**Background**

Network and data-centre operators must reach the serial consoles of routers, switches and power units even when the network those devices serve is down. They need a 16-port serial console server for a 19-inch rack: an operator logs in over Ethernet and is connected to any console.

**Goals**

- 16 RS-232 ports, two gigabit network ports and one local console port, all taking RJ45 leads.
- Two USB 2.0 type A sockets at the front, each supplying 500 mA.
- Two mains feeds, each with its own switch. Either feed alone carries the unit, and a cord may be pulled while it runs.
- Status lights at the front, and a factory reset that cannot be pressed by accident.
- Mounting with the front level with the posts (within 5 mm) or 20 to 25 mm ahead of them, and also with the rear facing forward, without drilling.

**Constraints**

- Volume: 3,000 a year. Factory cost aim: 190 euros, with tooling repaid in the first year.
- Rack: one unit of 44.45 mm, clear of its neighbours. The width over the mounting flanges is 482.6 mm, the M6 holes are 465.1 x 31.75 mm apart and the opening between posts is 450 mm. The unit hangs from one pair of posts.
- Depth: 200 mm at most over switches and lights, without plugs. Mass: 3 kg at most.
- Mains: 100 to 240 V through IEC 60320 C13 cords; 30 W input at most.
- Air: 5 to 50 °C, dusty, with no servicing for five years.
- Loads: 60 N pushing a mains cord in, 50 N pulling it, 50 N pulling a serial lead, and a 100 N hand on the rear edge or the top.
- Standards: IP20, IEC 62368-1 for safety, EN 55032 class A for emissions.

**Design reasoning**

**What the rack and the hands demand**

The unit hangs from its front posts like a shelf. It reaches furthest back with its front level with the posts. With 2.68 kg (26 N) at mid-depth and a 100 N hand on the rear edge, the moment at the posts is then about 100 x 0.1715 + 26 x 0.084 = 19.3 N·m, or 9.7 N·m per side. That load case sizes the mounting flanges.

The other demands are heat without service, mains beside earthed steel, and many sockets that must not leak radio noise.

**Sockets at both ends decide how the case splits**

The front carries USB, console and lights; the rear carries serial, network and mains. One main board joins them, because a separate front board would add a cable and two connectors. Its sockets stand 0.3 mm proud of the steel at both ends, so they span 175.6 mm. The walls' inner faces are only 172.6 mm apart, so the board cannot be lowered between two fixed walls.

The case is therefore three folded pieces. A tray has the floor and sides. A rear panel slides on from behind, and a cover that includes the front slides on from ahead. A separate front panel would also work, but adds a piece and a seam.

The body is 440 x 175 x 43.6 mm. Powder brings its height to about 43.7 mm, which leaves 0.7 mm in the rack unit.

**Fitting two supplies into the depth**

A mains converter on the main board would need its own safety approval. At 3,000 a year, the cost aim favours two bought, approved 12 V 30 W open-frame supplies. Each covers the 25 W rating alone, before derating for heat. A diode per feed on the main board, not in the model yet, is to keep a dead supply from draining the live one.

The supplies measure 76.2 x 50.8 mm and stand one behind the other, long side across the case, with 5.2 mm between them. Turned lengthwise in line, they would take 157.6 mm; with a 5.6 mm gap and the 46 mm board strip behind them, that is already 209 mm. Lengthwise side by side, they would take 106.8 mm of width from the main board instead of 76.2 mm.

The main board is T-shaped: a strip along the rear and a tongue to the front. It is 1.6 mm FR-4 on 13 standoffs.

**A crowded rear wall**

Sixteen jacks in one row at 13.72 mm pitch would need a window about 220 mm long. A stacked block of 2 x 8 halves that and is one part to solder. The two switched inlets stand upright at 23 mm pitch. They snap into the panel, their barbs gripping 1.4 mm, which takes the 1.2 mm sheet with its powder. The price is a strip of steel only 2.1 mm wide between the serial window and the nearer inlet.

**Sheet steel, and how thick**

Press dies for the three large pieces could cost 60,000 euros, or 20 euros a unit in the first year. Turret punching and a press brake need no such tooling. They ask for one thickness, 1 mm inside radii and reliefs at the bends.

Galvanised steel is cheaper than aluminium and the mass limit allows it at 1.2 mm. The three blanks cover about 0.22 m², so 1.5 mm sheet would add 0.5 kg and exceed the 3 kg limit.

**Closing the lid as a screen**

The cover's rear edge has two tabs, stepped down one thickness, that pass under the rear panel's lip. They slope down 6 degrees, which puts their tips about 0.44 mm below the lip as a lead-in. Three ledges on the lip support the cover between and beside the tabs. Seven countersunk M3 screws pull it onto these ledges and the tray's flanges, and four more enter from below.

The laps are masked from the powder, so steel meets steel. Each shielded socket has 0.5 mm of room in its window, which its spring fingers bridge.

**Heat without a fan**

A fan would wear and draw in dust, so the steel carries the heat. I expect about 15 W in use, of which 5 W leaves through USB. If only the edge walls are free, they offer 2 x (440 + 175) x 43.6 mm = 0.054 m². At 10 W/m²K, 10 W warms them by about 19 K. Fifty 2.6 mm square vents in each side help a little.

The processor gives off 1.5 W and may reach 105 °C. Over the case's 0.21 m² of inner surface, at 6 W/m²K, the step from inside air to steel takes 8 K. An extruded aluminium sink 20 mm high, with seven fins of 0.0086 m² side area, would add 29 K at the same 6 W/m²K, and in 50 °C air the processor would reach 106 °C. The sink is therefore 26 mm high: its 0.0116 m² of fins add 22 K, for about 99 °C. The margin is thin. The cover's tabs pass about 3 mm above the sink as the cover slides on.

**Ears that move**

Flanges folded from the tray would fix one mounting position. Bolted ears suit all of them, and one stamped part fits both sides, so 6,000 a year share a progressive die. Each is 2 mm steel with six countersunk holes, of which three are used.

Their faces stand 21.5 mm behind the front, or 1.5 mm when moved forward one column of holes. Further clinch nuts let them be fitted at the rear.

In the hand load the lower rack screw pulls against the ear's upper edge, 37.4 mm away: 9,700 / 37.4 = 259 N. Over 9.55 mm to the bend, across half the ear's height, that gives about 170 MPa. Soft DC01 can yield at that. The ears are therefore made of S315MC, with at least 315 MPa yield strength; it costs a little more and springs back further in the die.

**Mains beside earthed steel**

Each supply's underside is 6.8 mm above the floor, with a 0.5 mm flame-retardant polycarbonate film below it. Both inlets' earth leads go to one M4 stud. Each lug lies between toothed washers under its own nut, so removing the outer lug leaves the inner one earthed.

**Order of assembly**

1. Press standoffs, nuts and stud into the bare sheets, then mask and coat them.
2. Stick in the insulators. Solder the board and pin on its sink.
3. Screw down the board and supplies.
4. Snap the inlets into the rear panel and push the mains and earth leads onto their tabs. Slide the panel over the jacks and screw it on.
5. Fit the earth lugs, plug the harnesses into the supplies and the board, and tie the inlets' leads.
6. Slide on the cover and screw it from below and above.
7. Add the overlay and ears. Test earth, insulation and every port.

**Check against the brief**

- Ports: met; 16 serial, 2 network, 1 console and 2 USB.
- USB current: to be tested; each socket is to have its own 500 mA switch on the main board, which the model still lacks.
- Rack unit: height met, at 43.7 mm. Freedom from sag onto the unit below is to be tested.
- Rack fit: met; 482.6 mm over the ears, with slots that take M6 at 465.1 x 31.75 mm. The width behind the ears is about 445 mm over the screw heads, in the 450 mm opening.
- Depth: met; about 181.5 mm from the lights to the rockers, of 200 mm.
- Mass: met; 2.68 kg.
- Mains: met; two switched C14 inlets, supplies for 100 to 240 V, and an input rated at 25 W, of 30 W.
- Either feed alone, and a cord pulled while running: to be tested; each supply is rated at 30 W.
- Status lights: met; four.
- Guarded reset: met; the switch lies behind a 1.5 mm pinhole.
- Mounting positions: met, with a weakness. The front stands 3.5 or 23.5 mm ahead of the posts. The left side has no low rear nut beside the network jacks, so a rear-mounted left ear has two screws 20 mm apart. Under the hand load one of them takes nearly 400 N. Whether the 1.2 mm side bears that must be worked out before release; if not, it needs a third nut there.
- 5 to 50 °C, dust and five years: to be tested; by the sums above the processor stays about 6 K under its limit, less 1 K for its pad, and each further watt inside costs nearly 3 K. The supplies sit in 77 °C air, where open-frame types are commonly derated or past their limit. Their output and capacitor life at that heat must first be worked out; if short, the case needs more vents or hotter-rated supplies. In the set-back position the ears cover four of the ten vent columns on each side.
- Cord, lead and hand loads: to be tested, first on the ears' bends and the narrow strip beside the inlet.
- IP20: met; the vents are 2.6 mm and the spare ear nuts M4, against a 12.5 mm probe.
- Safety and emissions: to be tested.
- Cost: not costed; parts, labour and the ear's die, spread over 3,000 units, have to be priced against 190 euros. Bought supplies, punched sheet and one ear for both sides serve it.
- Volume: the processes suit 3,000 a year.

design.py (build123d, millimetres) builds the pieces and their assembly, and ends with product, the parts list, where each made piece names the folder of its shop programs. Its other words: bodies: what moves as one, the first standing still; joins: how the copies of a body hold; joints: a tree, each at 0 in the pose drawn; holds_by: the pair that keeps a setting, or hand, or load; flexible: thin and springy; cables: drawn only; order: each copy with the way it comes from, and how far; show: about six seconds of the product at work; stands: false if it is held, hung or bolted down; mounted: what a wall, door or bench holds; in_place: wound, tied or threaded where it sits; yearly: how many are made in a year; spec: the ratings, loads, sizes and flows of such a product; tools: tool points with their payload.

FILE: design.py
"""16-port serial console server, 1U."""
from collections import namedtuple
from math import cos, radians, sin, tan

from build123d import *


# Case
W, D, H = 440, 175, 43.6
T, R = 1.2, 1                               # sheet and inside bend radius
BEND = R + T
RELIEF, SEAM = 1.3, 0.2                     # at the ends of flanges, and beside bends
PLAY = 0.5                                  # round sockets, and at the cover's sides and rear edge
FLANGE = 13                                 # the sides' top and front flanges
FOOT_LIP, LIP_STEP = 13, 4                  # lips of cover and rear panel on the floor
TOP_W, TOP_LIP = W - 2 * PLAY, 10
END_FLANGE, END_PLAY = 12, 0.2              # the rear panel's ends inside the sides
FLOOR_HEEL, FLOOR_NOTCH = 11, 2.5
TAB_X, TAB_W, TAB_LAP = 68, 72, 4           # the cover's tabs under the rear lip
TAB_SLOPE = 6                               # the tabs slope down, and so lead in under the lip
TABS = [(s * TAB_X - TAB_W / 2, s * TAB_X + TAB_W / 2) for s in (-1, 1)]
LEDGE_LAP = 12                              # the lip's ledges under the cover, between tabs and flanges
LEDGES = [(a + RELIEF, b - RELIEF) for a, b in ((FLANGE - W / 2, TABS[0][0]), (TABS[0][1], TABS[1][0]), (TABS[1][1], W / 2 - FLANGE))]
JOGGLE, SLIT = 13, 6.2                      # tabs and ledges step down one thickness by a long ramp between relief slits
JOGGLE_FLAT = (T - (2 * R + T) * (1 - cos(radians(JOGGLE)))) / sin(radians(JOGGLE))
JOGGLE_RUN = (2 * R + T) * sin(radians(JOGGLE)) + JOGGLE_FLAT * cos(radians(JOGGLE))
LIP_END = D - TOP_LIP
COVER_END = LIP_END - PLAY
VENT, VENT_PITCH, VENT_COUNT, VENT_AT = 2.6, 5.3, (10, 5), (D / 2, 21)

# Fasteners
SINK_M3, SINK_M4 = (5.5, 4.1), (7.5, 4.6)   # countersinks: rim and hole
CONE_M3, CONE_M4, RIM_M4 = 0.9, 1.75, 0.45  # countersunk heads: M3 undercut, M4 DIN 965
CASE_SCREW_L, EAR_SCREW_L = 4, 6
CLINCH_M3, CLINCH_M4, STUD_HOLE = 4.2, 5.4, 4   # holes for clinch nuts, standoffs and the stud
STANDOFF = 8
LOW, HIGH = SCREW_ROWS = (H / 2 - 12.5, H / 2 + 12.5)
END_SCREW_Y = D - 7
FLOOR_SCREW_XS, FLOOR_SCREW_YS = (-150, -50, 50, 150), (8, D - 8)
FLANGE_SCREWS = [(s * (W / 2 - 8), y) for s in (-1, 1) for y in (47, D - 47)]
LEDGE_SCREWS = [(x, COVER_END - 6) for x in (-165, 0, 165)]
LID_SCREWS = FLANGE_SCREWS + LEDGE_SCREWS
STUD_AT, STUD_L = (119, 22), 15
WASHER_T, NUT_T, LUG_T, LUG_L, LUG_RISE = 0.5, 3.2, 0.8, 14, 1.8    # each earth lug lies between two washers under its own nut
LUGS = [(T + WASHER_T + k * (2 * WASHER_T + LUG_T + NUT_T), angle) for k, angle in enumerate((-130, -90))]      # depth in the case and angle

# Rack ears: IEC 60297, 19 inch, 1U
RACK_SPAN, RACK_PITCH = 482.6, 31.75
EAR_T, EAR_L, EAR_CORNER, EAR_Y = 2, 60, 3, 21.5
EAR_H = 43
EAR_W = (RACK_SPAN - W) / 2
EAR_HOLES = (10, 30, 50)                    # on its last two columns an ear stands flush with the front, and clears all vents
SLOT_L, SLOT_W, SLOT_X = 13, 7.2, 11.5
EAR_SCREWS = [(EAR_Y + EAR_HOLES[k], z) for k, z in ((0, LOW), (0, HIGH), (1, HIGH))]
REAR_NUTS = [(D - y, z) for y, z in EAR_SCREWS]
NUTS = {-1: EAR_SCREWS + REAR_NUTS[1:], 1: EAR_SCREWS + REAR_NUTS}       # the left side has no low rear nut, beside the network jacks

# Main board
BOARD_T, BOARD_CORNER, BOARD_HOLE = 1.6, 2, 3.2
DECK = STANDOFF + BOARD_T
BOARD_OUTLINE = [(-92, 3), (98, 3), (98, 126), (170, 126), (170, 172), (-215, 172), (-215, 120), (-92, 120)]
BOARD_HOLES = [(-86, 18), (-10, 18), (50, 18), (92, 18), (-86, 98), (8, 72), (92, 112),
               (-203, 127), (-175, 157), (-60, 157), (51, 157), (111, 141), (164, 141)]

# Processor and heat sink
CPU_AT, CPU, CPU_H, PAD_T = (-52, 78), 14, 1.4, 0.5
SINK_W, SINK_L, SINK_H, SINK_BASE = 52, 36, 26, 3
SINK_Z = DECK + CPU_H + PAD_T
FIN, FIN_PITCH, FINS, FIN_ROUND = 1.5, 5.5, 7, 0.5
PIN_XS, PIN_HOLE = (-22, 22), 3.2
PIN_NOSE, PIN_SPLIT = 1.5, 5                # a push pin's nose below its shoulder, and its tapered split above it
PIN_ATS = [(CPU_AT[0] + x, CPU_AT[1]) for x in PIN_XS]
SPRING_D, SPRING_WIRE, SPRING_L, SPRING_FREE = 4.6, 0.5, 6, 9

# Front
OVERLAY, OVERLAY_T, OVERLAY_CORNER, OVERLAY_Z = (358, 30), 0.3, 3, 22.6
LED_XS, LED_Y, LED_Z, LED_HOLE = [-76 + 8.7 * k for k in range(4)], 3, DECK + 5.1, 3.2
LED_CLEAR = 4                               # the steel's holes behind the overlay
ERASE_X, ERASE_Y, ERASE_Z = 39.6, 4.5, DECK + 4.2
ERASE_HOLE, ERASE_RING, ERASE_STROKE = 1.5, 3, 0.25

# Sockets, facing -y. A room: width, height, and its start and end behind the face. A port: x, z of its floor, and its turn.
# Spring fingers on the shield's top (x) and sides (z) touch the bare edge of the window.
RJ45 = [(11.9, 6.8, 0, 8.9), (6.3, 8.4, 0, 11.2), (4.06, 10.1, 0, 11.2), (6.3, 9.6, 2.4, 11.2)]     # IEC 60603-7
USB_A, USB_TONGUE = [(12.5, 5.1, 0, 8.7)], (11.1, 8.2, 1.84)                                        # USB 2.0 type A
SHIELD, PROUD, SERIAL_PITCH = 0.25, 0.3, 13.72
LEG, LEG_HOLE, LEG_L = 1.3, 1.6, 3          # the shields' solder legs
FINGER_W, FINGER = 2.5, [(0.4, 0), (1, PLAY), (1.5, PLAY), (5, 0)]
Socket = namedtuple("Socket", "x y turn w h deep corner rooms ports legs top_fingers side_fingers")
SERIAL = Socket(114, D + PROUD, 180, 111, 25.3, 27, 0.3, RJ45,
                [(SERIAL_PITCH * (k - 3.5), z, turn) for k in range(8) for z, turn in ((15.3, 0), (10, 180))], [(26.5 * k, 11) for k in range(-2, 3)],
                [SERIAL_PITCH * k for k in range(-3, 4)], [6.5, 19])
NETWORK = Socket(-197.4, D + PROUD, 180, 32, 13, 25, 0.3, RJ45, [(x, 2.2, 0) for x in (-7.3, 7.3)], [(14 * k, 13) for k in (-1, 0, 1)], [-13, 0, 13], [6.5])
CONSOLE = Socket(26.2, -OVERLAY_T, 0, 16.2, 16.6, 16, 0.3, RJ45, [(0, 5.4, 0)], [(-7.2, 10), (7.2, 10)], [], [8])
USB = Socket(6, -OVERLAY_T, 0, 14.8, 16, 17, 1.2, USB_A, [(0, 1.1, 0), (0, 9.8, 0)], [(x, y) for x in (-5.5, 5.5) for y in (10, 15.7)], [], [8])

# Switched inlets: IEC 60320 C14
INLET_XS, INLET_Z, INLET_PLAY = (204.5, 181.5), 22.4, 0.2
INLET_BODY, INLET_FACE, INLET_CORNER = (18.4, 32.4, 22), (22.8, 42, 2), 2.8
INLET_BARB, INLET_GRIP = (12, 1, 5), 1.4    # width, height and ramp; the grip takes the panel with its powder
C14, C14_DEPTH, C14_BOSS, C14_PROUD = (16.3, 24.25), 18.3, 31, 3.3
C14_Z = -3.2
C14_PIN = (4, 18, 2)
C14_TIPS = [(x, C14_PROUD - C14_DEPTH + length, C14_Z + z) for x, z, length in ((2, -7, 12), (2, 7, 12), (-2, 0, 15))]     # neutral, live, earth
ROCKER, ROCKER_Z, ROCK = (15.6, 7), 15.5, 10
ROCKER_ATS = [(x, D + INLET_FACE[2], INLET_Z + ROCKER_Z) for x in INLET_XS]
TAB, INLET_TABS, BOOT_L = (4.8, 7, 0.8), [(4, -4), (4, 4), (-4, 0)], 15     # neutral, live and earth, midway between the rows of ear screws
TIE_ATS, TIE_BORE, WIRE = [(x, 126, INLET_Z) for x in (198, 184)], 4.4, 2          # a tie round each inlet's three leads

# Supplies of 2 x 3 inch and their plugs
PSU, PSU_PITCH, PSU_HOLE, PSU_HEADER_X = (76.2, 50.8), (69.85, 44.45), 3.3, 32
PSU_ATS = [(143, 39), (143, 95)]            # 5 or more from each other and from the main board
PSU_HOLES = [(x + i * PSU_PITCH[0] / 2, y + j * PSU_PITCH[1] / 2) for x, y in PSU_ATS for i in (-1, 1) for j in (-1, 1)]
DC_HEADERS = [(88, y) for _, y in PSU_ATS]
FILM_T, FILM_NOTCH = 0.5, 6.5
VH_PITCH, VH_PIN, VH_HOLE, VH_BASE, VH_PLUG, GRIP = 3.96, 1.14, 1.7, 3.2, 11, 0.04
PLUG_Z = DECK + VH_BASE

# Windows: x, z, width, height, corner radius
FRONT_WINDOWS, REAR_WINDOWS = ([(s.x, DECK + s.h / 2, s.w + 2 * PLAY, s.h + 2 * PLAY, PLAY) for s in pair] for pair in ((USB, CONSOLE), (SERIAL, NETWORK)))
REAR_WINDOWS += [(x, INLET_Z, INLET_BODY[0] + 2 * INLET_PLAY, INLET_BODY[1] + 2 * INLET_PLAY, INLET_CORNER + INLET_PLAY) for x in INLET_XS]

UP = (Align.CENTER, Align.CENTER, Align.MIN)
DOWN = (Align.CENTER, Align.CENTER, Align.MAX)
BEHIND = (Align.CENTER, Align.MIN, Align.CENTER)
AHEAD = (Align.CENTER, Align.MAX, Align.CENTER)
SEATED = (Align.CENTER, Align.MIN, Align.MIN)


def bent(*corners, t=T):
    """The section of a bent sheet, from the corners of its middle line."""
    with BuildSketch() as section:
        with BuildLine():
            FilletPolyline(*corners, radius=R + t / 2)
        trace(line_width=t)
    return section.sketch


def side(sign, y, z, inset=0):
    """A place on the left or right side of the case; its z points outward."""
    return Location((sign * (W / 2 - inset), y, z), (0, sign * 90, 0))


def under(x, y, z=0):
    """A place on the underside; its z points outward."""
    return Location((x, y, z), (180, 0, 0))


def on_top(x, y, depth=0):
    """A place on the top; its z points outward."""
    return Location((x, y, H - depth))


def seat(socket):
    return Location((socket.x, socket.y, DECK), (0, 0, socket.turn))


def countersinks(places, size, t=T):
    with Locations(*places):
        CounterSinkHole(size[1] / 2, size[0] / 2, depth=t, counter_sink_angle=90)


def clinch_holes(places, diameter):
    with Locations(*places):
        Hole(diameter / 2, T)


def joggles(spans, edge, way, lap, slope=0):
    """Tongues that step down behind an edge of the top, and run on past it along y."""
    knee = (R + T / 2) * tan(radians(JOGGLE / 2))
    tip = T + (knee + lap) * tan(radians(slope))
    section = bent(*[(edge + way * y, H - T / 2 - drop) for y, drop in ((-SLIT, 0), (knee - JOGGLE_RUN, 0), (-knee, T), (lap, tip))])
    for start, end in spans:
        with Locations(on_top((start + end) / 2, edge - way * SLIT / 2)):
            Box(end - start + 2 * RELIEF, SLIT, T, align=DOWN, mode=Mode.SUBTRACT)
        extrude(Plane.YZ.offset(start) * section, end - start, dir=(1, 0, 0))


def make_tray():
    x, front = (W - T) / 2, T + BEND + SEAM
    with BuildPart() as tray:
        with BuildSketch(Plane.XZ.offset(-front)):
            add(bent((FLANGE - W / 2, H - 1.5 * T), (-x, H - 1.5 * T), (-x, T / 2), (x, T / 2), (x, H - 1.5 * T), (W / 2 - FLANGE, H - 1.5 * T)))
        extrude(amount=front - D)
        with BuildSketch(Plane.XY.offset(BEND + RELIEF)):
            add(bent((x, front), (x, 1.5 * T), (W / 2 - FLANGE, 1.5 * T)))
            mirror(about=Plane.YZ)
        extrude(amount=H - 2 * (BEND + RELIEF))
        with Locations((0, D - BEND - SEAM, H - T - BEND)):
            Box(W, BEND + SEAM, BEND, align=SEATED, mode=Mode.SUBTRACT)
        with Locations((0, D - FLOOR_NOTCH)):
            Box(W - 2 * FLOOR_HEEL, FLOOR_NOTCH, T, align=SEATED, mode=Mode.SUBTRACT)
        with BuildSketch(Plane.YZ):
            with Locations(VENT_AT), GridLocations(VENT_PITCH, VENT_PITCH, *VENT_COUNT):
                Rectangle(VENT, VENT)
        extrude(amount=W / 2, both=True, mode=Mode.SUBTRACT)
        clinch_holes([side(s, y, z) for s in NUTS for y, z in NUTS[s]], CLINCH_M4)
        clinch_holes([side(1, *STUD_AT)], STUD_HOLE)
        clinch_holes([under(*at) for at in BOARD_HOLES + PSU_HOLES] + [on_top(*at, T) for at in FLANGE_SCREWS], CLINCH_M3)
        countersinks([side(s, END_SCREW_Y, z) for s in (-1, 1) for z in SCREW_ROWS], SINK_M3)
        countersinks([under(x, y) for x in FLOOR_SCREW_XS for y in FLOOR_SCREW_YS], SINK_M3)
    return tray.part


def make_cover():
    top = H - T / 2
    with BuildPart() as cover:
        with BuildSketch(Plane.YZ):
            add(bent((FOOT_LIP, 1.5 * T), (T / 2, 1.5 * T), (T / 2, top), (COVER_END, top)))
        extrude(amount=TOP_W / 2, both=True)
        with Locations((-W / 2, BEND + SEAM), (W / 2, BEND + SEAM)):
            Box(2 * LIP_STEP, FOOT_LIP, 2 * T, align=SEATED, mode=Mode.SUBTRACT)
        joggles(TABS, COVER_END, 1, TAB_LAP, TAB_SLOPE)
        with BuildSketch(Plane.XZ):
            for x, z, *size in FRONT_WINDOWS:
                with Locations((x, z)):
                    RectangleRounded(*size)
            with Locations(*[(x, LED_Z) for x in LED_XS]):
                Circle(LED_CLEAR / 2)
            with Locations((ERASE_X, ERASE_Z)):
                Circle(ERASE_HOLE / 2)
        extrude(amount=-T, mode=Mode.SUBTRACT)
        clinch_holes([under(x, FLOOR_SCREW_YS[0], T) for x in FLOOR_SCREW_XS], CLINCH_M3)
        countersinks([on_top(*at) for at in LID_SCREWS], SINK_M3)
    return cover.part


def make_rear_panel():
    half, back = W / 2 - T - END_PLAY, D - T / 2
    with BuildPart() as panel:
        with BuildSketch(Plane.YZ):
            add(bent((D - FOOT_LIP, 1.5 * T), (back, 1.5 * T), (back, H - T / 2), (LIP_END, H - T / 2)))
        extrude(amount=half - BEND - SEAM, both=True)
        with Locations((0, LIP_END, H - T)):
            Box(TOP_W, TOP_LIP - BEND - SEAM, T, align=SEATED)
        joggles(LEDGES, LIP_END, -1, LEDGE_LAP)
        with BuildSketch(Plane.XY.offset(BEND + RELIEF)):
            add(bent((T / 2 - half, D - END_FLANGE), (T / 2 - half, back), (half - T / 2, back), (half - T / 2, D - END_FLANGE)))
        extrude(amount=H - 2 * (BEND + RELIEF))
        with BuildSketch(Plane.XZ.offset(-D)):
            for x, z, *size in REAR_WINDOWS:
                with Locations((x, z)):
                    RectangleRounded(*size)
        extrude(amount=T, mode=Mode.SUBTRACT)
        clinch_holes([under(x, FLOOR_SCREW_YS[1], T) for x in FLOOR_SCREW_XS] + [on_top(*at, T) for at in LEDGE_SCREWS], CLINCH_M3)
        clinch_holes([side(s, END_SCREW_Y, z, T + END_PLAY) for s in (-1, 1) for z in SCREW_ROWS], CLINCH_M3)
    return panel.part


def make_ear():
    """The right ear; the origin lies where the case's side meets the plane of its face."""
    with BuildPart() as ear:
        with BuildSketch():
            add(bent((EAR_T / 2, EAR_L), (EAR_T / 2, EAR_T / 2), (EAR_W, EAR_T / 2), t=EAR_T))
        extrude(amount=EAR_H / 2, both=True)
        fillet(ear.edges().filter_by(Axis.X).group_by(Axis.Y)[-1] + ear.edges().filter_by(Axis.Y).group_by(Axis.X)[-1], EAR_CORNER)
        with BuildSketch(Plane.XZ):
            with Locations((SLOT_X, 0)), GridLocations(0, RACK_PITCH, 1, 2):
                SlotOverall(SLOT_L, SLOT_W)
        extrude(amount=-EAR_T, mode=Mode.SUBTRACT)
        countersinks([Location((EAR_T, y, z - H / 2), (0, 90, 0)) for y in EAR_HOLES for z in SCREW_ROWS], SINK_M4, EAR_T)
    return ear.part


def make_overlay():
    with BuildPart() as overlay:
        with BuildSketch():
            with Locations((0, OVERLAY_Z)):
                RectangleRounded(*OVERLAY, OVERLAY_CORNER)
            for x, z, *size in FRONT_WINDOWS:
                with Locations((x, z)):
                    RectangleRounded(*size, mode=Mode.SUBTRACT)
            with Locations(*[(x, LED_Z) for x in LED_XS]):
                Circle(LED_HOLE / 2, mode=Mode.SUBTRACT)
            with Locations((ERASE_X, ERASE_Z)):
                Circle(ERASE_RING / 2, mode=Mode.SUBTRACT)
        extrude(amount=OVERLAY_T)
    return overlay.part


def make_insulator():
    with BuildPart() as film:
        with BuildSketch():
            Rectangle(*PSU)
            with GridLocations(*PSU, 2, 2):
                Rectangle(2 * FILM_NOTCH, 2 * FILM_NOTCH, mode=Mode.SUBTRACT)
        extrude(amount=FILM_T)
    return film.part


def make_board():
    with BuildPart() as board:
        with BuildSketch() as outline:
            Polygon(*BOARD_OUTLINE, align=None)
            fillet(outline.vertices(), BOARD_CORNER)
            with Locations(*BOARD_HOLES):
                Circle(BOARD_HOLE / 2, mode=Mode.SUBTRACT)
            with Locations(*PIN_ATS):
                Circle(PIN_HOLE / 2, mode=Mode.SUBTRACT)
            with Locations(*DC_HEADERS), GridLocations(0, VH_PITCH, 1, 2):
                Circle(VH_HOLE / 2, mode=Mode.SUBTRACT)
        extrude(amount=BOARD_T)
        with Locations(*[seat(socket) * Pos(*leg) for socket in (SERIAL, NETWORK, CONSOLE, USB) for leg in socket.legs]):
            Hole(LEG_HOLE / 2)
    return board.part


def sink_profile():
    with BuildSketch() as profile:
        Rectangle(SINK_W, SINK_BASE, align=(Align.CENTER, Align.MIN))
        with GridLocations(FIN_PITCH, 0, FINS, 1):
            Rectangle(FIN, SINK_H, align=(Align.CENTER, Align.MIN))
        fillet(profile.vertices(), FIN_ROUND)
    return profile.sketch


def make_heat_sink():
    with BuildPart() as sink:
        with BuildSketch(Plane.XZ):
            add(sink_profile())
        extrude(amount=SINK_L / 2, both=True)
        with Locations(*[(x, 0) for x in PIN_XS]):
            Hole(PIN_HOLE / 2)
    return sink.part


def make_tube(outer, bore, length):
    """Springs, washers and standoffs."""
    with BuildPart() as tube:
        Cylinder(outer / 2, length, align=UP)
        Hole(bore / 2)
    return tube.part


def make_slab(width, height):
    """The processor and its pad."""
    with BuildPart() as slab:
        Box(width, width, height, align=UP)
    return slab.part


def make_push_pin():
    """The barb's shoulder lies at z = 0, under the board; its halves are flat-sided, and close to pass the hole."""
    grip = SINK_Z - STANDOFF + SINK_BASE + SPRING_L
    with BuildPart() as pin:
        with BuildSketch(Plane.XZ):
            Polygon((0, -PIN_NOSE), (1.25, -PIN_NOSE), (2, -0.4), (2, 0), (1.45, 0), (1.45, grip), (2.8, grip), (2.8, grip + 1.2), (0, grip + 1.2), align=None)
        revolve()
        with BuildSketch(Plane.XZ):
            Polygon((-0.8, -PIN_NOSE), (0.8, -PIN_NOSE), (0.4, PIN_SPLIT), (-0.4, PIN_SPLIT), align=None)
        extrude(amount=2, both=True, mode=Mode.SUBTRACT)
        with GridLocations(0, 3, 1, 2):
            Box(4, 1, PIN_NOSE, align=DOWN, mode=Mode.SUBTRACT)
    return pin.part


def cross_recess(top, span, depth):
    with Locations((0, 0, top)), PolarLocations(0, 2, angular_range=180):
        Box(span, span / 4, depth, align=DOWN, mode=Mode.SUBTRACT)


def make_flat_screw(d, length, head, cone, rim=0):
    """The head's cone begins at z = 0, under its rim."""
    with BuildPart() as screw:
        with Locations((0, 0, rim)):
            Cylinder(d / 2, length, align=DOWN)
        chamfer(screw.edges().sort_by(Axis.Z)[0], 0.3)
        Cone(head / 2 - cone, head / 2, cone, align=DOWN)
        if rim:
            Cylinder(head / 2, rim, align=UP)
        cross_recess(rim, d, d / 2.5)
    return screw.part


def make_pan_screw():
    with BuildPart() as screw:
        Cylinder(5.6 / 2, 2.4, align=UP)
        fillet(screw.edges().sort_by(Axis.Z)[-1], 1.2)
        Cylinder(3 / 2, 6, align=DOWN)
        cross_recess(2.4, 3, 1.4)
    return screw.part


def make_clinch_nut(d, shank, body, height):
    with BuildPart() as nut:
        Cylinder(body / 2, height, align=UP)
        Cylinder(shank / 2, 0.9, align=DOWN)
        Hole(d / 2)
    return nut.part


def make_stud():
    with BuildPart() as stud:
        Cylinder(STUD_HOLE / 2, STUD_L, align=UP)
        chamfer(stud.edges().sort_by(Axis.Z)[-1], 0.4)
    return stud.part


def make_nut():
    with BuildPart() as nut:
        with BuildSketch():
            RegularPolygon(7 / 2, 6, major_radius=False)
            Circle(4 / 2, mode=Mode.SUBTRACT)
        extrude(amount=NUT_T)
    return nut.part


def make_ring_lug():
    with BuildPart() as lug:
        with BuildSketch():
            Circle(4)
            Rectangle(3.6, LUG_L, align=(Align.CENTER, Align.MIN))
            Circle(4.3 / 2, mode=Mode.SUBTRACT)
        extrude(amount=LUG_T)
        with Locations((0, LUG_L - 3, LUG_RISE)):
            Cylinder(1.7, 6, rotation=(90, 0, 0))
    return lug.part


def make_tie():
    with BuildPart() as tie:
        Cylinder(TIE_BORE / 2 + 1, 2.5)
        with Locations((0, TIE_BORE / 2 + 2)):
            Box(4.5, 3.5, 4.5)
        Hole(TIE_BORE / 2)
    return tie.part


def socket_block(socket, inset):
    """A socket's outline, less an inset all round, with the rooms for its plugs."""
    with BuildPart() as block:
        with Locations((0, inset, inset)):
            Box(socket.w - 2 * inset, socket.deep - 2 * inset, socket.h - 2 * inset, align=SEATED)
        chamfer(block.edges().filter_by(Axis.Y), socket.corner)
        for width, height, start, end in socket.rooms:
            with Locations(*[Location((x, start, z), (0, turn, 0)) for x, z, turn in socket.ports]):
                Box(width, end - start, height, align=SEATED, mode=Mode.SUBTRACT)
    return block.part

def make_shield(socket):
    # Its spring fingers are solid ramps, as they lie in the window
    with BuildPart() as shield:
        add(socket_block(socket, 0))
        add(socket_block(socket, SHIELD), mode=Mode.SUBTRACT)
        with Locations(*socket.legs):
            Box(SHIELD, LEG, LEG_L, align=DOWN)
        roots = [Pos(x, 0, socket.h) for x in socket.top_fingers] + [Location((s * socket.w / 2, 0, z), (0, s * 90, 0)) for s in (-1, 1) for z in socket.side_fingers]
        with BuildSketch(*[Plane(root * Plane.YZ.location) for root in roots]):
            Polygon(*FINGER[::-1], align=None)
        extrude(amount=FINGER_W / 2, both=True)
    return shield.part


def make_insert(socket):
    # The moulded body inside a shield, without its contacts
    with BuildPart() as insert:
        add(socket_block(socket, SHIELD))
        if socket is USB:
            _, height, _, end = USB_A[0]
            with Locations(*[(x, end - USB_TONGUE[1], z + height / 2) for x, z, _ in socket.ports]):
                Box(*USB_TONGUE, align=SEATED)
    return insert.part


def make_led():
    """A 3 mm lamp in its right-angle holder; the holder's face is at y = 0."""
    with BuildPart() as led:
        Box(4.6, 6.4, 7.4, align=SEATED)
        with BuildSketch(Plane.XZ):
            with Locations((0, LED_Z - DECK)):
                Circle(3 / 2)
        extrude(amount=LED_Y + 2 * OVERLAY_T)
        fillet(led.edges().sort_by(Axis.Y)[0], 1.2)
    return led.part


def make_switch():
    with BuildPart() as switch:
        with Locations((0, -1)):
            Box(7, 6, 7.4, align=SEATED)
        with Locations(Location((0, ERASE_STROKE, ERASE_Z - DECK), (90, 0, 0))):
            Cylinder(3.6 / 2, 2, align=UP, mode=Mode.SUBTRACT)
    return switch.part


def make_plunger():
    with BuildPart() as plunger:
        Cylinder(3.5 / 2, 2.5, rotation=(90, 0, 0), align=UP)
    return plunger.part


def make_inlet():
    """A snap-in C14 inlet under a two-pole switch; the panel's outer face is at y = 0."""
    (w, h, deep), (barb_w, barb_h, ramp) = INLET_BODY, INLET_BARB
    with BuildPart() as inlet:
        with BuildSketch(Plane.XZ):
            RectangleRounded(w, h, INLET_CORNER)
        extrude(amount=deep)
        for height, proud in (INLET_FACE[1:], (C14_BOSS, C14_PROUD)):
            with BuildSketch(Plane.XZ):
                with Locations((0, (H - INLET_FACE[1] + height) / 2 - INLET_Z)):
                    RectangleRounded(INLET_FACE[0], height, 1)
            extrude(amount=-proud)
        with BuildSketch(Plane.YZ):
            Polygon((-INLET_GRIP, h / 2), (-INLET_GRIP, h / 2 + barb_h), (-INLET_GRIP - ramp, h / 2), align=None)
            mirror(about=Plane.XZ)
        extrude(amount=barb_w / 2, both=True)
        with BuildSketch(Plane.XZ.offset(-C14_PROUD)) as recess:
            with Locations((0, C14_Z)):
                Rectangle(*C14)
            chamfer(recess.vertices().group_by(Axis.X)[0], 4.5)
            fillet(recess.vertices().group_by(Axis.X)[-1], 2)
        extrude(amount=C14_DEPTH, mode=Mode.SUBTRACT)
        with Locations(*C14_TIPS):
            Box(*C14_PIN, align=AHEAD, mode=Mode.SUBTRACT)
        with Locations((0, 0.1, ROCKER_Z)):
            Box(ROCKER[0] + 0.8, INLET_FACE[2], ROCKER[1] + 0.4, align=BEHIND, mode=Mode.SUBTRACT)
        with Locations(*[(x, -deep, z) for x, z in INLET_TABS]):
            Box(*TAB, align=AHEAD)
    return inlet.part


def make_inlet_pin():
    with BuildPart() as pin:
        Box(*C14_PIN, align=AHEAD)
        chamfer(pin.edges().group_by(Axis.Y)[-1], 0.5)
    return pin.part


def make_rocker():
    half = ROCKER[0] / 2
    with BuildPart() as rocker:
        with BuildSketch():
            Polygon((0, -1.85), (half, -0.2), (half, 2.6), (0, 1.4), (-half, 2.6), (-half, -0.2), align=None)
        extrude(amount=ROCKER[1] / 2, both=True)
    return rocker.part


def make_receptacle():
    """An insulated quick-connect; its mouth is at y = 0."""
    with BuildPart() as boot:
        with BuildSketch(Plane.XZ):
            RectangleRounded(7, 3.8, 1)
        extrude(amount=BOOT_L)
        Box(TAB[0], TAB[1] + 0.5, TAB[2] - GRIP, align=AHEAD, mode=Mode.SUBTRACT)
    return boot.part


def vh_header(ways):
    Box(8.5, ways * VH_PITCH, VH_BASE, align=UP)
    with GridLocations(0, (ways - 1) * VH_PITCH, 1, 2):
        Box(VH_PIN, VH_PIN, VH_BASE + 7.7, align=UP)


def make_header():
    with BuildPart() as header:
        vh_header(2)
        with GridLocations(0, VH_PITCH, 1, 2):
            Box(VH_PIN, VH_PIN, LEG_L, align=DOWN)
    return header.part


def make_plug(ways):
    with BuildPart() as plug:
        Box(6.4, ways * VH_PITCH, VH_PLUG, align=UP)
        with GridLocations(0, (ways - 1) * VH_PITCH, 1, 2):
            Box(VH_PIN - GRIP, VH_PIN, 8, align=UP, mode=Mode.SUBTRACT)
    return plug.part


def make_supply():
    # Its board, headers and largest parts
    with BuildPart() as supply:
        Box(*PSU, BOARD_T, align=UP)
        with GridLocations(*PSU_PITCH, 2, 2):
            Hole(PSU_HOLE / 2)
        with Locations((0, 0, BOARD_T)):
            with Locations((-4, 3)):
                Box(24, 26, 20, align=UP)                       # transformer
            with Locations((18, -8)):
                Cylinder(8, 21, align=UP)                       # reservoir
            with Locations((-22, -10), (-22, 10)):
                Cylinder(4, 16, align=UP)                       # output capacitors
            with Locations((19, 13)):
                Box(12, 14, 15, align=UP)                       # mains filter
            with Locations((-2, -20)):
                Box(30, 2, 20, align=UP)                        # the switch's cooling plate
            with Locations((PSU_HEADER_X, 0)):
                vh_header(3)
            with Locations((-PSU_HEADER_X, 0)):
                vh_header(2)
    return supply.part


def inlet_tab(k, n, out=0):
    return INLET_XS[k] + INLET_TABS[n][0], D - INLET_BODY[2] - out, INLET_Z + INLET_TABS[n][1]


if __name__ == "__main__":
    tray, cover, rear_panel, ear, overlay = make_tray(), make_cover(), make_rear_panel(), make_ear(), make_overlay()
    board, insulator, heat_sink, supply = make_board(), make_insulator(), make_heat_sink(), make_supply()
    serial_jacks, network_jacks, console_jack, usb_sockets = map(make_shield, (SERIAL, NETWORK, CONSOLE, USB))
    serial_insert, network_insert, console_insert, usb_insert = map(make_insert, (SERIAL, NETWORK, CONSOLE, USB))
    led, switch, plunger = make_led(), make_switch(), make_plunger()
    inlet, inlet_pin, rocker, receptacle = make_inlet(), make_inlet_pin(), make_rocker(), make_receptacle()
    header, dc_plug, mains_plug, ring_lug, tie = make_header(), make_plug(2), make_plug(3), make_ring_lug(), make_tie()
    processor, pad, push_pin, spring = make_slab(CPU, CPU_H), make_slab(CPU, PAD_T), make_push_pin(), make_tube(SPRING_D, SPRING_D - 2 * SPRING_WIRE, SPRING_L)
    standoff, stud, washer, nut = make_tube(CLINCH_M3, 3, STANDOFF), make_stud(), make_tube(8, 4.3, WASHER_T), make_nut()
    case_nut, clinch_nut, pan_screw = make_clinch_nut(3, CLINCH_M3, 6.3, 1.5), make_clinch_nut(4, CLINCH_M4, 7.9, 2), make_pan_screw()
    case_screw, ear_screw = make_flat_screw(3, CASE_SCREW_L, SINK_M3[0], CONE_M3), make_flat_screw(4, EAR_SCREW_L, SINK_M4[0], CONE_M4, RIM_M4)
    assembly = Compound(children=[
        Location() * tray,  # Tray-1
        Location() * cover,  # Cover-1
        Location() * rear_panel,  # Rear panel-1
        *[Location((s * W / 2, EAR_Y, H / 2), (0, 90 - 90 * s, 0)) * ear for s in (-1, 1)],  # Ear
        Location((0, 0, 0), (90, 0, 0)) * overlay,  # Overlay-1
        *[Location(at) * standoff for at in BOARD_HOLES + PSU_HOLES],  # Standoff
        *[side(s, y, z, T) * Rot(X=180) * clinch_nut for s in NUTS for y, z in NUTS[s]],  # Clinch nut
        *[Location((x, y, 2 * T)) * case_nut for y in FLOOR_SCREW_YS for x in FLOOR_SCREW_XS],  # Case nut
        *[side(s, END_SCREW_Y, z, 2 * T + END_PLAY) * Rot(X=180) * case_nut for s in (-1, 1) for z in SCREW_ROWS],  # Case nut
        *[on_top(*at, 2 * T) * Rot(X=180) * case_nut for at in LID_SCREWS],  # Case nut
        side(1, *STUD_AT) * Rot(X=180) * stud,  # Earth stud-1
        *[side(1, *STUD_AT, inset + step) * Rot(X=180) * washer for inset, _ in LUGS for step in (-WASHER_T, LUG_T)],  # Toothed washer
        *[side(1, *STUD_AT, inset) * Rot(0, 180, angle - 90) * ring_lug for inset, angle in LUGS],  # Ring lug
        *[side(1, *STUD_AT, inset + LUG_T + WASHER_T) * Rot(X=180) * nut for inset, _ in LUGS],  # Earth nut
        *[Location((*at, T)) * insulator for at in PSU_ATS],  # Insulator
        *[Location((*at, STANDOFF)) * supply for at in PSU_ATS],  # Power supply
        Location((0, 0, STANDOFF)) * board,  # Main board-1
        Location((*CPU_AT, DECK)) * processor,  # Processor-1
        Location((*CPU_AT, DECK + CPU_H)) * pad,  # Thermal pad-1
        Location((*CPU_AT, SINK_Z)) * heat_sink,  # Heat sink-1
        *[Location((*at, SINK_Z + SINK_BASE)) * spring for at in PIN_ATS],  # Sink spring
        *[Location((*at, STANDOFF)) * push_pin for at in PIN_ATS],  # Push pin
        seat(SERIAL) * serial_jacks,  # Serial jacks-1
        seat(SERIAL) * serial_insert,  # Serial insert-1
        seat(NETWORK) * network_jacks,  # Network jacks-1
        seat(NETWORK) * network_insert,  # Network insert-1
        seat(CONSOLE) * console_jack,  # Console jack-1
        seat(CONSOLE) * console_insert,  # Console insert-1
        seat(USB) * usb_sockets,  # USB sockets-1
        seat(USB) * usb_insert,  # USB insert-1
        *[Location((x, LED_Y, DECK)) * led for x in LED_XS],  # LED
        Location((ERASE_X, ERASE_Y, DECK)) * switch,  # Erase switch-1
        Location((ERASE_X, ERASE_Y, ERASE_Z)) * plunger,  # Erase button-1
        *[Location((*at, DECK)) * header for at in DC_HEADERS],  # DC header
        *[Location((*at, PLUG_Z)) * dc_plug for at in DC_HEADERS + [(x - PSU_HEADER_X, y) for x, y in PSU_ATS]],  # DC plug
        *[Location((x + PSU_HEADER_X, y, PLUG_Z)) * mains_plug for x, y in PSU_ATS],  # Mains plug
        *[Location((x, D, INLET_Z)) * inlet for x in INLET_XS],  # Inlet
        *[Location((x, D, INLET_Z)) * Pos(*tip) * inlet_pin for x in INLET_XS for tip in C14_TIPS],  # Inlet pin
        *[Location(at, (0, 0, -ROCK)) * rocker for at in ROCKER_ATS],  # Rocker
        *[Location(inlet_tab(k, n)) * receptacle for k in range(2) for n in range(3)],  # Receptacle
        *[Location(at, (90, 0, 0)) * tie for at in TIE_ATS],  # Cable tie
        *[Location((*at, DECK)) * pan_screw for at in BOARD_HOLES + PSU_HOLES],  # Board screw
        *[side(s, END_SCREW_Y, z) * case_screw for s in (-1, 1) for z in SCREW_ROWS],  # Case screw
        *[under(x, y) * case_screw for y in FLOOR_SCREW_YS for x in FLOOR_SCREW_XS],  # Case screw
        *[on_top(*at) * case_screw for at in LID_SCREWS],  # Case screw
        *[side(s, y, z, -EAR_T) * ear_screw for s in (-1, 1) for y, z in EAR_SCREWS],  # Ear screw
    ])


def copies(name, last, first=1):
    return [f"{name}-{k}" for k in range(first, last + 1)]


def put(names, way, travel=50):
    return {"put": names, "from": way, "travel": travel}


def shielded(shield, insert, name):
    return {shield: {"bought": name, "material": "brass C260", "finish": "nickel"}, insert: {"bought": name, "material": "PBT-GF30 V0", "finish": "black plastic"}}


def wire(colour, *points):
    return {"d": WIRE, "finish": f"{colour} plastic", "through": [["case", at, way] for at, way in points]}


def harness(k):
    """Neutral, live and earth from inlet k, and its supply's two 12 V leads."""
    (x, y), top = PSU_ATS[k], PLUG_Z + VH_PLUG
    inset, angle = LUGS[k]
    way = (0, sin(radians(angle)), cos(radians(angle)))
    lug = (W / 2 - inset - LUG_RISE, STUD_AT[0] + LUG_L * way[1], STUD_AT[1] + LUG_L * way[2])
    tied = [((inlet_tab(k, n, BOOT_L), FRONT), ((TIE_ATS[k][0] + dx, TIE_ATS[k][1], INLET_Z + dz), FRONT)) for n, (dx, dz) in enumerate(((0.6, -1), (0.6, 1), (-1.15, 0)))]
    mains = [wire(colour, *tied[n], ((192 - 8 * k - 3 * n, y + 16, 30 + 3 * n), FRONT), ((x + PSU_HEADER_X, y + (1 - 2 * n) * VH_PITCH, top), BELOW))
             for n, colour in enumerate(("blue", "brown"))]
    slack = ((196 - 8 * k, 106, 10 + 7 * k), FRONT), ((207 - 3 * k, 97 - 6 * k, 7 + 13 * k), RIGHT)
    earth = wire("green", *tied[2], *slack, (lug, [-v for v in way]))
    return [*mains, earth] + [wire(colour, ((x - PSU_HEADER_X, y + dy, top), (0, 0, 1)), ((DC_HEADERS[k][0], y + dy, top), (0, 0, -1)))
                              for colour, dy in (("red", -VH_PITCH / 2), ("black", VH_PITCH / 2))]


ABOVE, BELOW, FRONT, REAR, LEFT, RIGHT = (0, 0, 1), (0, 0, -1), (0, -1, 0), (0, 1, 0), (-1, 0, 0), (1, 0, 0)
POSTS = len(BOARD_HOLES + PSU_HOLES)
FLANGE_NUTS, LEDGE_NUTS = copies("Case nut", 16, 13), copies("Case nut", 19, 17)
SOLDERED = ["Processor-1", *copies("LED", 4), *copies("DC header", 2)]
UNITS = [("Serial jacks-1", "Serial insert-1"), ("Network jacks-1", "Network insert-1"), ("Console jack-1", "Console insert-1"),
         ("USB sockets-1", "USB insert-1"), ("Erase switch-1", "Erase button-1")]
PAINTED = {"material": "galvanised steel DX51D", "finish": "#454547 paint"}
INLET = {"bought": "snap-in IEC C14 inlet with two-pole rocker switch, 250 V 10 A", "material": "PA6 V0", "finish": "black plastic"}
TACTILE = {"bought": "right-angle tactile switch 6 x 6, 1.6 N, with return dome", "material": "PA6", "finish": "black plastic"}

product = {
    "name": "16-port serial console server, 1U",
    "yearly": 3000,
    "pieces": {
        "Tray": {"folder": "tray", **PAINTED},
        "Cover": {"folder": "cover", **PAINTED},
        "Rear panel": {"folder": "rear_panel", **PAINTED},
        "Ear": {"folder": "ear", **PAINTED, "material": "steel S315MC"},
        "Overlay": {"folder": "overlay", "material": "PC", "finish": "#161616 plastic"},
        "Insulator": {"folder": "insulator", "material": "PC V0", "finish": "black plastic"},
        "Main board": {"folder": "main_board", "material": "FR4", "finish": "green plastic"},
        "Heat sink": {"folder": "heat_sink", "material": "aluminium 6063-T6", "finish": "black anodised aluminium"},
        "Sink spring": {"folder": "sink_spring", "material": "stainless steel 304", "finish": "stainless steel"},
        "Processor": {"bought": "Arm processor, two gigabit MACs, LFBGA-289 14 x 14, 1.5 W", "finish": "black plastic", "grams": 0.6},
        "Thermal pad": {"bought": "thermal pad 14 x 14 x 0.5, 3 W/mK", "material": "silicone", "finish": "grey rubber"},
        "Push pin": {"bought": "heat sink push pin 3 mm", "material": "PA6", "finish": "white plastic", "flexible": True},
        **shielded("Serial jacks", "Serial insert", "shielded RJ45 jack block 2 x 8, through-hole"),
        **shielded("Network jacks", "Network insert", "shielded RJ45 jack block 1 x 2 with gigabit magnetics, through-hole"),
        **shielded("Console jack", "Console insert", "shielded RJ45 jack, through-hole"),
        **shielded("USB sockets", "USB insert", "stacked USB 2.0 type A sockets, through-hole"),
        "LED": {"bought": "green LED 3 mm in right-angle holder, 2.1 V 5 mA", "finish": "#6fae4e plastic", "grams": 0.3},
        "Erase switch": TACTILE,
        "Erase button": TACTILE,
        "Power supply": {"bought": "open-frame power supply 2 x 3 inch, 100-240 V AC to 12 V 30 W, fused", "finish": "green plastic", "grams": 90},
        "Inlet": {**INLET, "grams": 16},
        "Rocker": INLET,
        "Inlet pin": {**INLET, "material": "brass C260", "finish": "nickel"},
        "DC header": {"bought": "pin header 2-way 3.96 mm, 10 A", "material": "PA6 V0", "finish": "white plastic"},
        "DC plug": {"bought": "crimp plug 2-way 3.96 mm, 10 A", "material": "PA6 V0", "finish": "white plastic"},
        "Mains plug": {"bought": "crimp plug 3-way 3.96 mm, 250 V 10 A", "material": "PA6 V0", "finish": "white plastic"},
        "Receptacle": {"bought": "insulated quick-connect terminal 4.8 mm", "material": "PA6 V0", "finish": "red plastic"},
        "Cable tie": {"bought": "cable tie 2.5 x 100", "material": "PA6 V0", "finish": "white plastic", "flexible": True},
        "Ring lug": {"bought": "crimp ring terminal M4", "material": "copper", "finish": "tin"},
        "Earth stud": {"bought": f"STUD M4x{STUD_L}"},
        "Toothed washer": {"bought": "toothed lock washer DIN 6798 A M4", "material": "spring steel", "finish": "zinc steel"},
        "Earth nut": {"bought": "ISO4032 M4"},
        "Standoff": {"bought": "STANDOFF M3x8"},
        "Clinch nut": {"bought": "CLINCH M4"},
        "Case nut": {"bought": "CLINCH M3"},
        "Board screw": {"bought": "ISO7045 M3x6"},
        "Case screw": {"bought": "countersunk cross-head screw M3 x 4, undercut head", "material": "cold-heading steel C10C", "finish": "blackened steel",
                       "threads": [{"male": True, "d": 3, "pitch": 0.5, "from": [0, 0, -CONE_M3], "to": [0, 0, -CASE_SCREW_L]}]},
        "Ear screw": {"bought": "countersunk cross-head screw DIN 965 M4 x 6", "material": "cold-heading steel C10C", "finish": "blackened steel",
                      "threads": [{"male": True, "d": 4, "pitch": 0.7, "from": [0, 0, -CONE_M4], "to": [0, 0, RIM_M4 - EAR_SCREW_L]}]},
    },
    "bodies": {"case": [], "rocker 1": ["Rocker-1"], "rocker 2": ["Rocker-2"], "button": ["Erase button-1"]},
    "joins": [
        *[[name, "Tray-1", "press"] for name in [*copies("Standoff", POSTS), *copies("Clinch nut", 11), *FLANGE_NUTS, "Earth stud-1"]],
        *[[name, "Cover-1", "press"] for name in copies("Case nut", 4)],
        *[[name, "Rear panel-1", "press"] for name in copies("Case nut", 12, 5) + LEDGE_NUTS],
        *[[name, "Tray-1", "glue"] for name in copies("Insulator", 2)],
        ["Overlay-1", "Cover-1", "glue"],
        ["Thermal pad-1", "Heat sink-1", "glue"],       # it holds by its own tack and the springs' squeeze
        *[[name, "Main board-1", "solder"] for name in SOLDERED + [unit[0] for unit in UNITS]],
        *[[name, "Main board-1", "snap"] for name in copies("Push pin", 2)],
        *[[name, "Rear panel-1", "snap"] for name in copies("Inlet", 2)],
        *[[f"Receptacle-{3 * k + n + 1}", f"Inlet-{k + 1}", "press"] for k in range(2) for n in range(3)],
        *[join for k in (1, 2) for join in ([f"DC plug-{k}", f"DC header-{k}", "press"], [f"DC plug-{k + 2}", f"Power supply-{k}", "press"],
                                            [f"Mains plug-{k}", f"Power supply-{k}", "press"])],
    ],
    "joints": [
        *[{"name": f"power {k}", "type": "hinge", "on": "case", "moves": f"rocker {k}", "at": at, "axis": ABOVE, "range": [0, 2 * ROCK],
           "holds_by": [f"Rocker-{k}", f"Inlet-{k}"]} for k, at in enumerate(ROCKER_ATS, 1)],
        {"name": "erase", "type": "slide", "on": "case", "moves": "button", "at": [ERASE_X, ERASE_Y, ERASE_Z], "axis": REAR, "range": [0, ERASE_STROKE]},
    ],
    "cables": harness(0) + harness(1),      # each end is crimped in its receptacle, lug or plug; earth leads are green and yellow

    "order": [
        {"put": ["Tray-1"]},
        put(copies("Standoff", POSTS), BELOW),
        put(copies("Clinch nut", 5), RIGHT),
        put(copies("Clinch nut", 11, 6), LEFT),
        put(FLANGE_NUTS, BELOW, 15),
        put(["Earth stud-1"], RIGHT),
        put(copies("Insulator", 2), ABOVE),
        {"group": "board", "steps": [
            {"put": ["Main board-1"]},
            put(SOLDERED, ABOVE),
            *[put(unit, ABOVE) for unit in UNITS],
            put(["Thermal pad-1"], ABOVE),
            put(["Heat sink-1"], ABOVE),
            put(copies("Sink spring", 2), ABOVE),
            put(copies("Push pin", 2), ABOVE)]},
        {"put": ["@board"], "path": [[0, 0, 4], [10, 0, 0], [0, 0, 50]]},
        put(copies("Power supply", 2), ABOVE),
        put(copies("Board screw", POSTS), ABOVE),
        {"group": "rear", "steps": [
            {"put": ["Rear panel-1"]},
            put(copies("Case nut", 8, 5), ABOVE, 15),
            put(copies("Case nut", 10, 9), RIGHT),
            put(copies("Case nut", 12, 11), LEFT),
            put(LEDGE_NUTS, BELOW, 15),
            *[put([f"Inlet-{k}", f"Rocker-{k}", *copies("Inlet pin", 3 * k, 3 * k - 2)], REAR) for k in (1, 2)],
            put(copies("Receptacle", 6), FRONT)]},
        put(["@rear"], REAR, 60),
        put(copies("Case screw", 2), LEFT),
        put(copies("Case screw", 4, 3), RIGHT),
        put(copies("Case screw", 12, 9), BELOW),
        *[put([name], LEFT, 20) for k in (1, 2) for name in (f"Toothed washer-{2 * k - 1}", f"Ring lug-{k}", f"Toothed washer-{2 * k}", f"Earth nut-{k}")],
        put(copies("DC plug", 4) + copies("Mains plug", 2), ABOVE),
        {"put": copies("Cable tie", 2), "in_place": "tied"},
        {"group": "cover", "steps": [{"put": ["Cover-1"]}, put(copies("Case nut", 4), ABOVE, 15)]},
        put(["@cover"], FRONT, 190),
        put(copies("Case screw", 8, 5), BELOW),
        put(copies("Case screw", 19, 13), ABOVE),
        put(["Overlay-1"], FRONT),
        put(["Ear-1"], LEFT),
        put(["Ear-2"], RIGHT),
        put(copies("Ear screw", 3), LEFT),
        put(copies("Ear screw", 6, 4), RIGHT),
    ],
    "show": [
        {"move": {"power 1": 2 * ROCK}, "seconds": 1},
        {"light": True, "seconds": 1.5},
        {"move": {"power 2": 2 * ROCK}, "seconds": 1},
        {"move": {"power 1": 0}, "seconds": 1},
        {"move": {"erase": ERASE_STROKE}, "seconds": 0.7},
        {"move": {"erase": 0}, "seconds": 0.7},
    ],
    "stands": False,        # bolted into a rack; it can also stand on stick-on feet
    "mounted": copies("Ear", 2),
    "spec": {
        "size": [RACK_SPAN, None, H], "grams": 2680, "volts": 230, "watts": 25, "ip": 20,      # it takes 100 to 240 V
        "mates": [["Ear-1", "rack 19 1U"], ["Serial jacks-1", "RJ45 jack"], ["Network jacks-1", "RJ45 jack"], ["Console jack-1", "RJ45 jack"], ["Inlet-1", "C14"]],
        "loads": [{"on": "Inlet-2", "newtons": 60, "way": FRONT}, {"on": "Inlet-2", "newtons": 50, "way": REAR},      # a cord pushed home and pulled
                  {"on": "Serial jacks-1", "newtons": 50, "way": REAR}, {"on": "Rear panel-1", "newtons": 100, "way": BELOW},    # a tug on a lead, a hand on the rear edge
                  {"on": "Cover-1", "newtons": 100, "way": BELOW, "at": [-TAB_X, COVER_END - 15, H]}],                          # and on the cover, between two ledges
        "swap": {"pull": FRONT, "grip": "Ear-1", "tools": True},       # after the four rack screws, which belong to the rack, are undone
    },
}
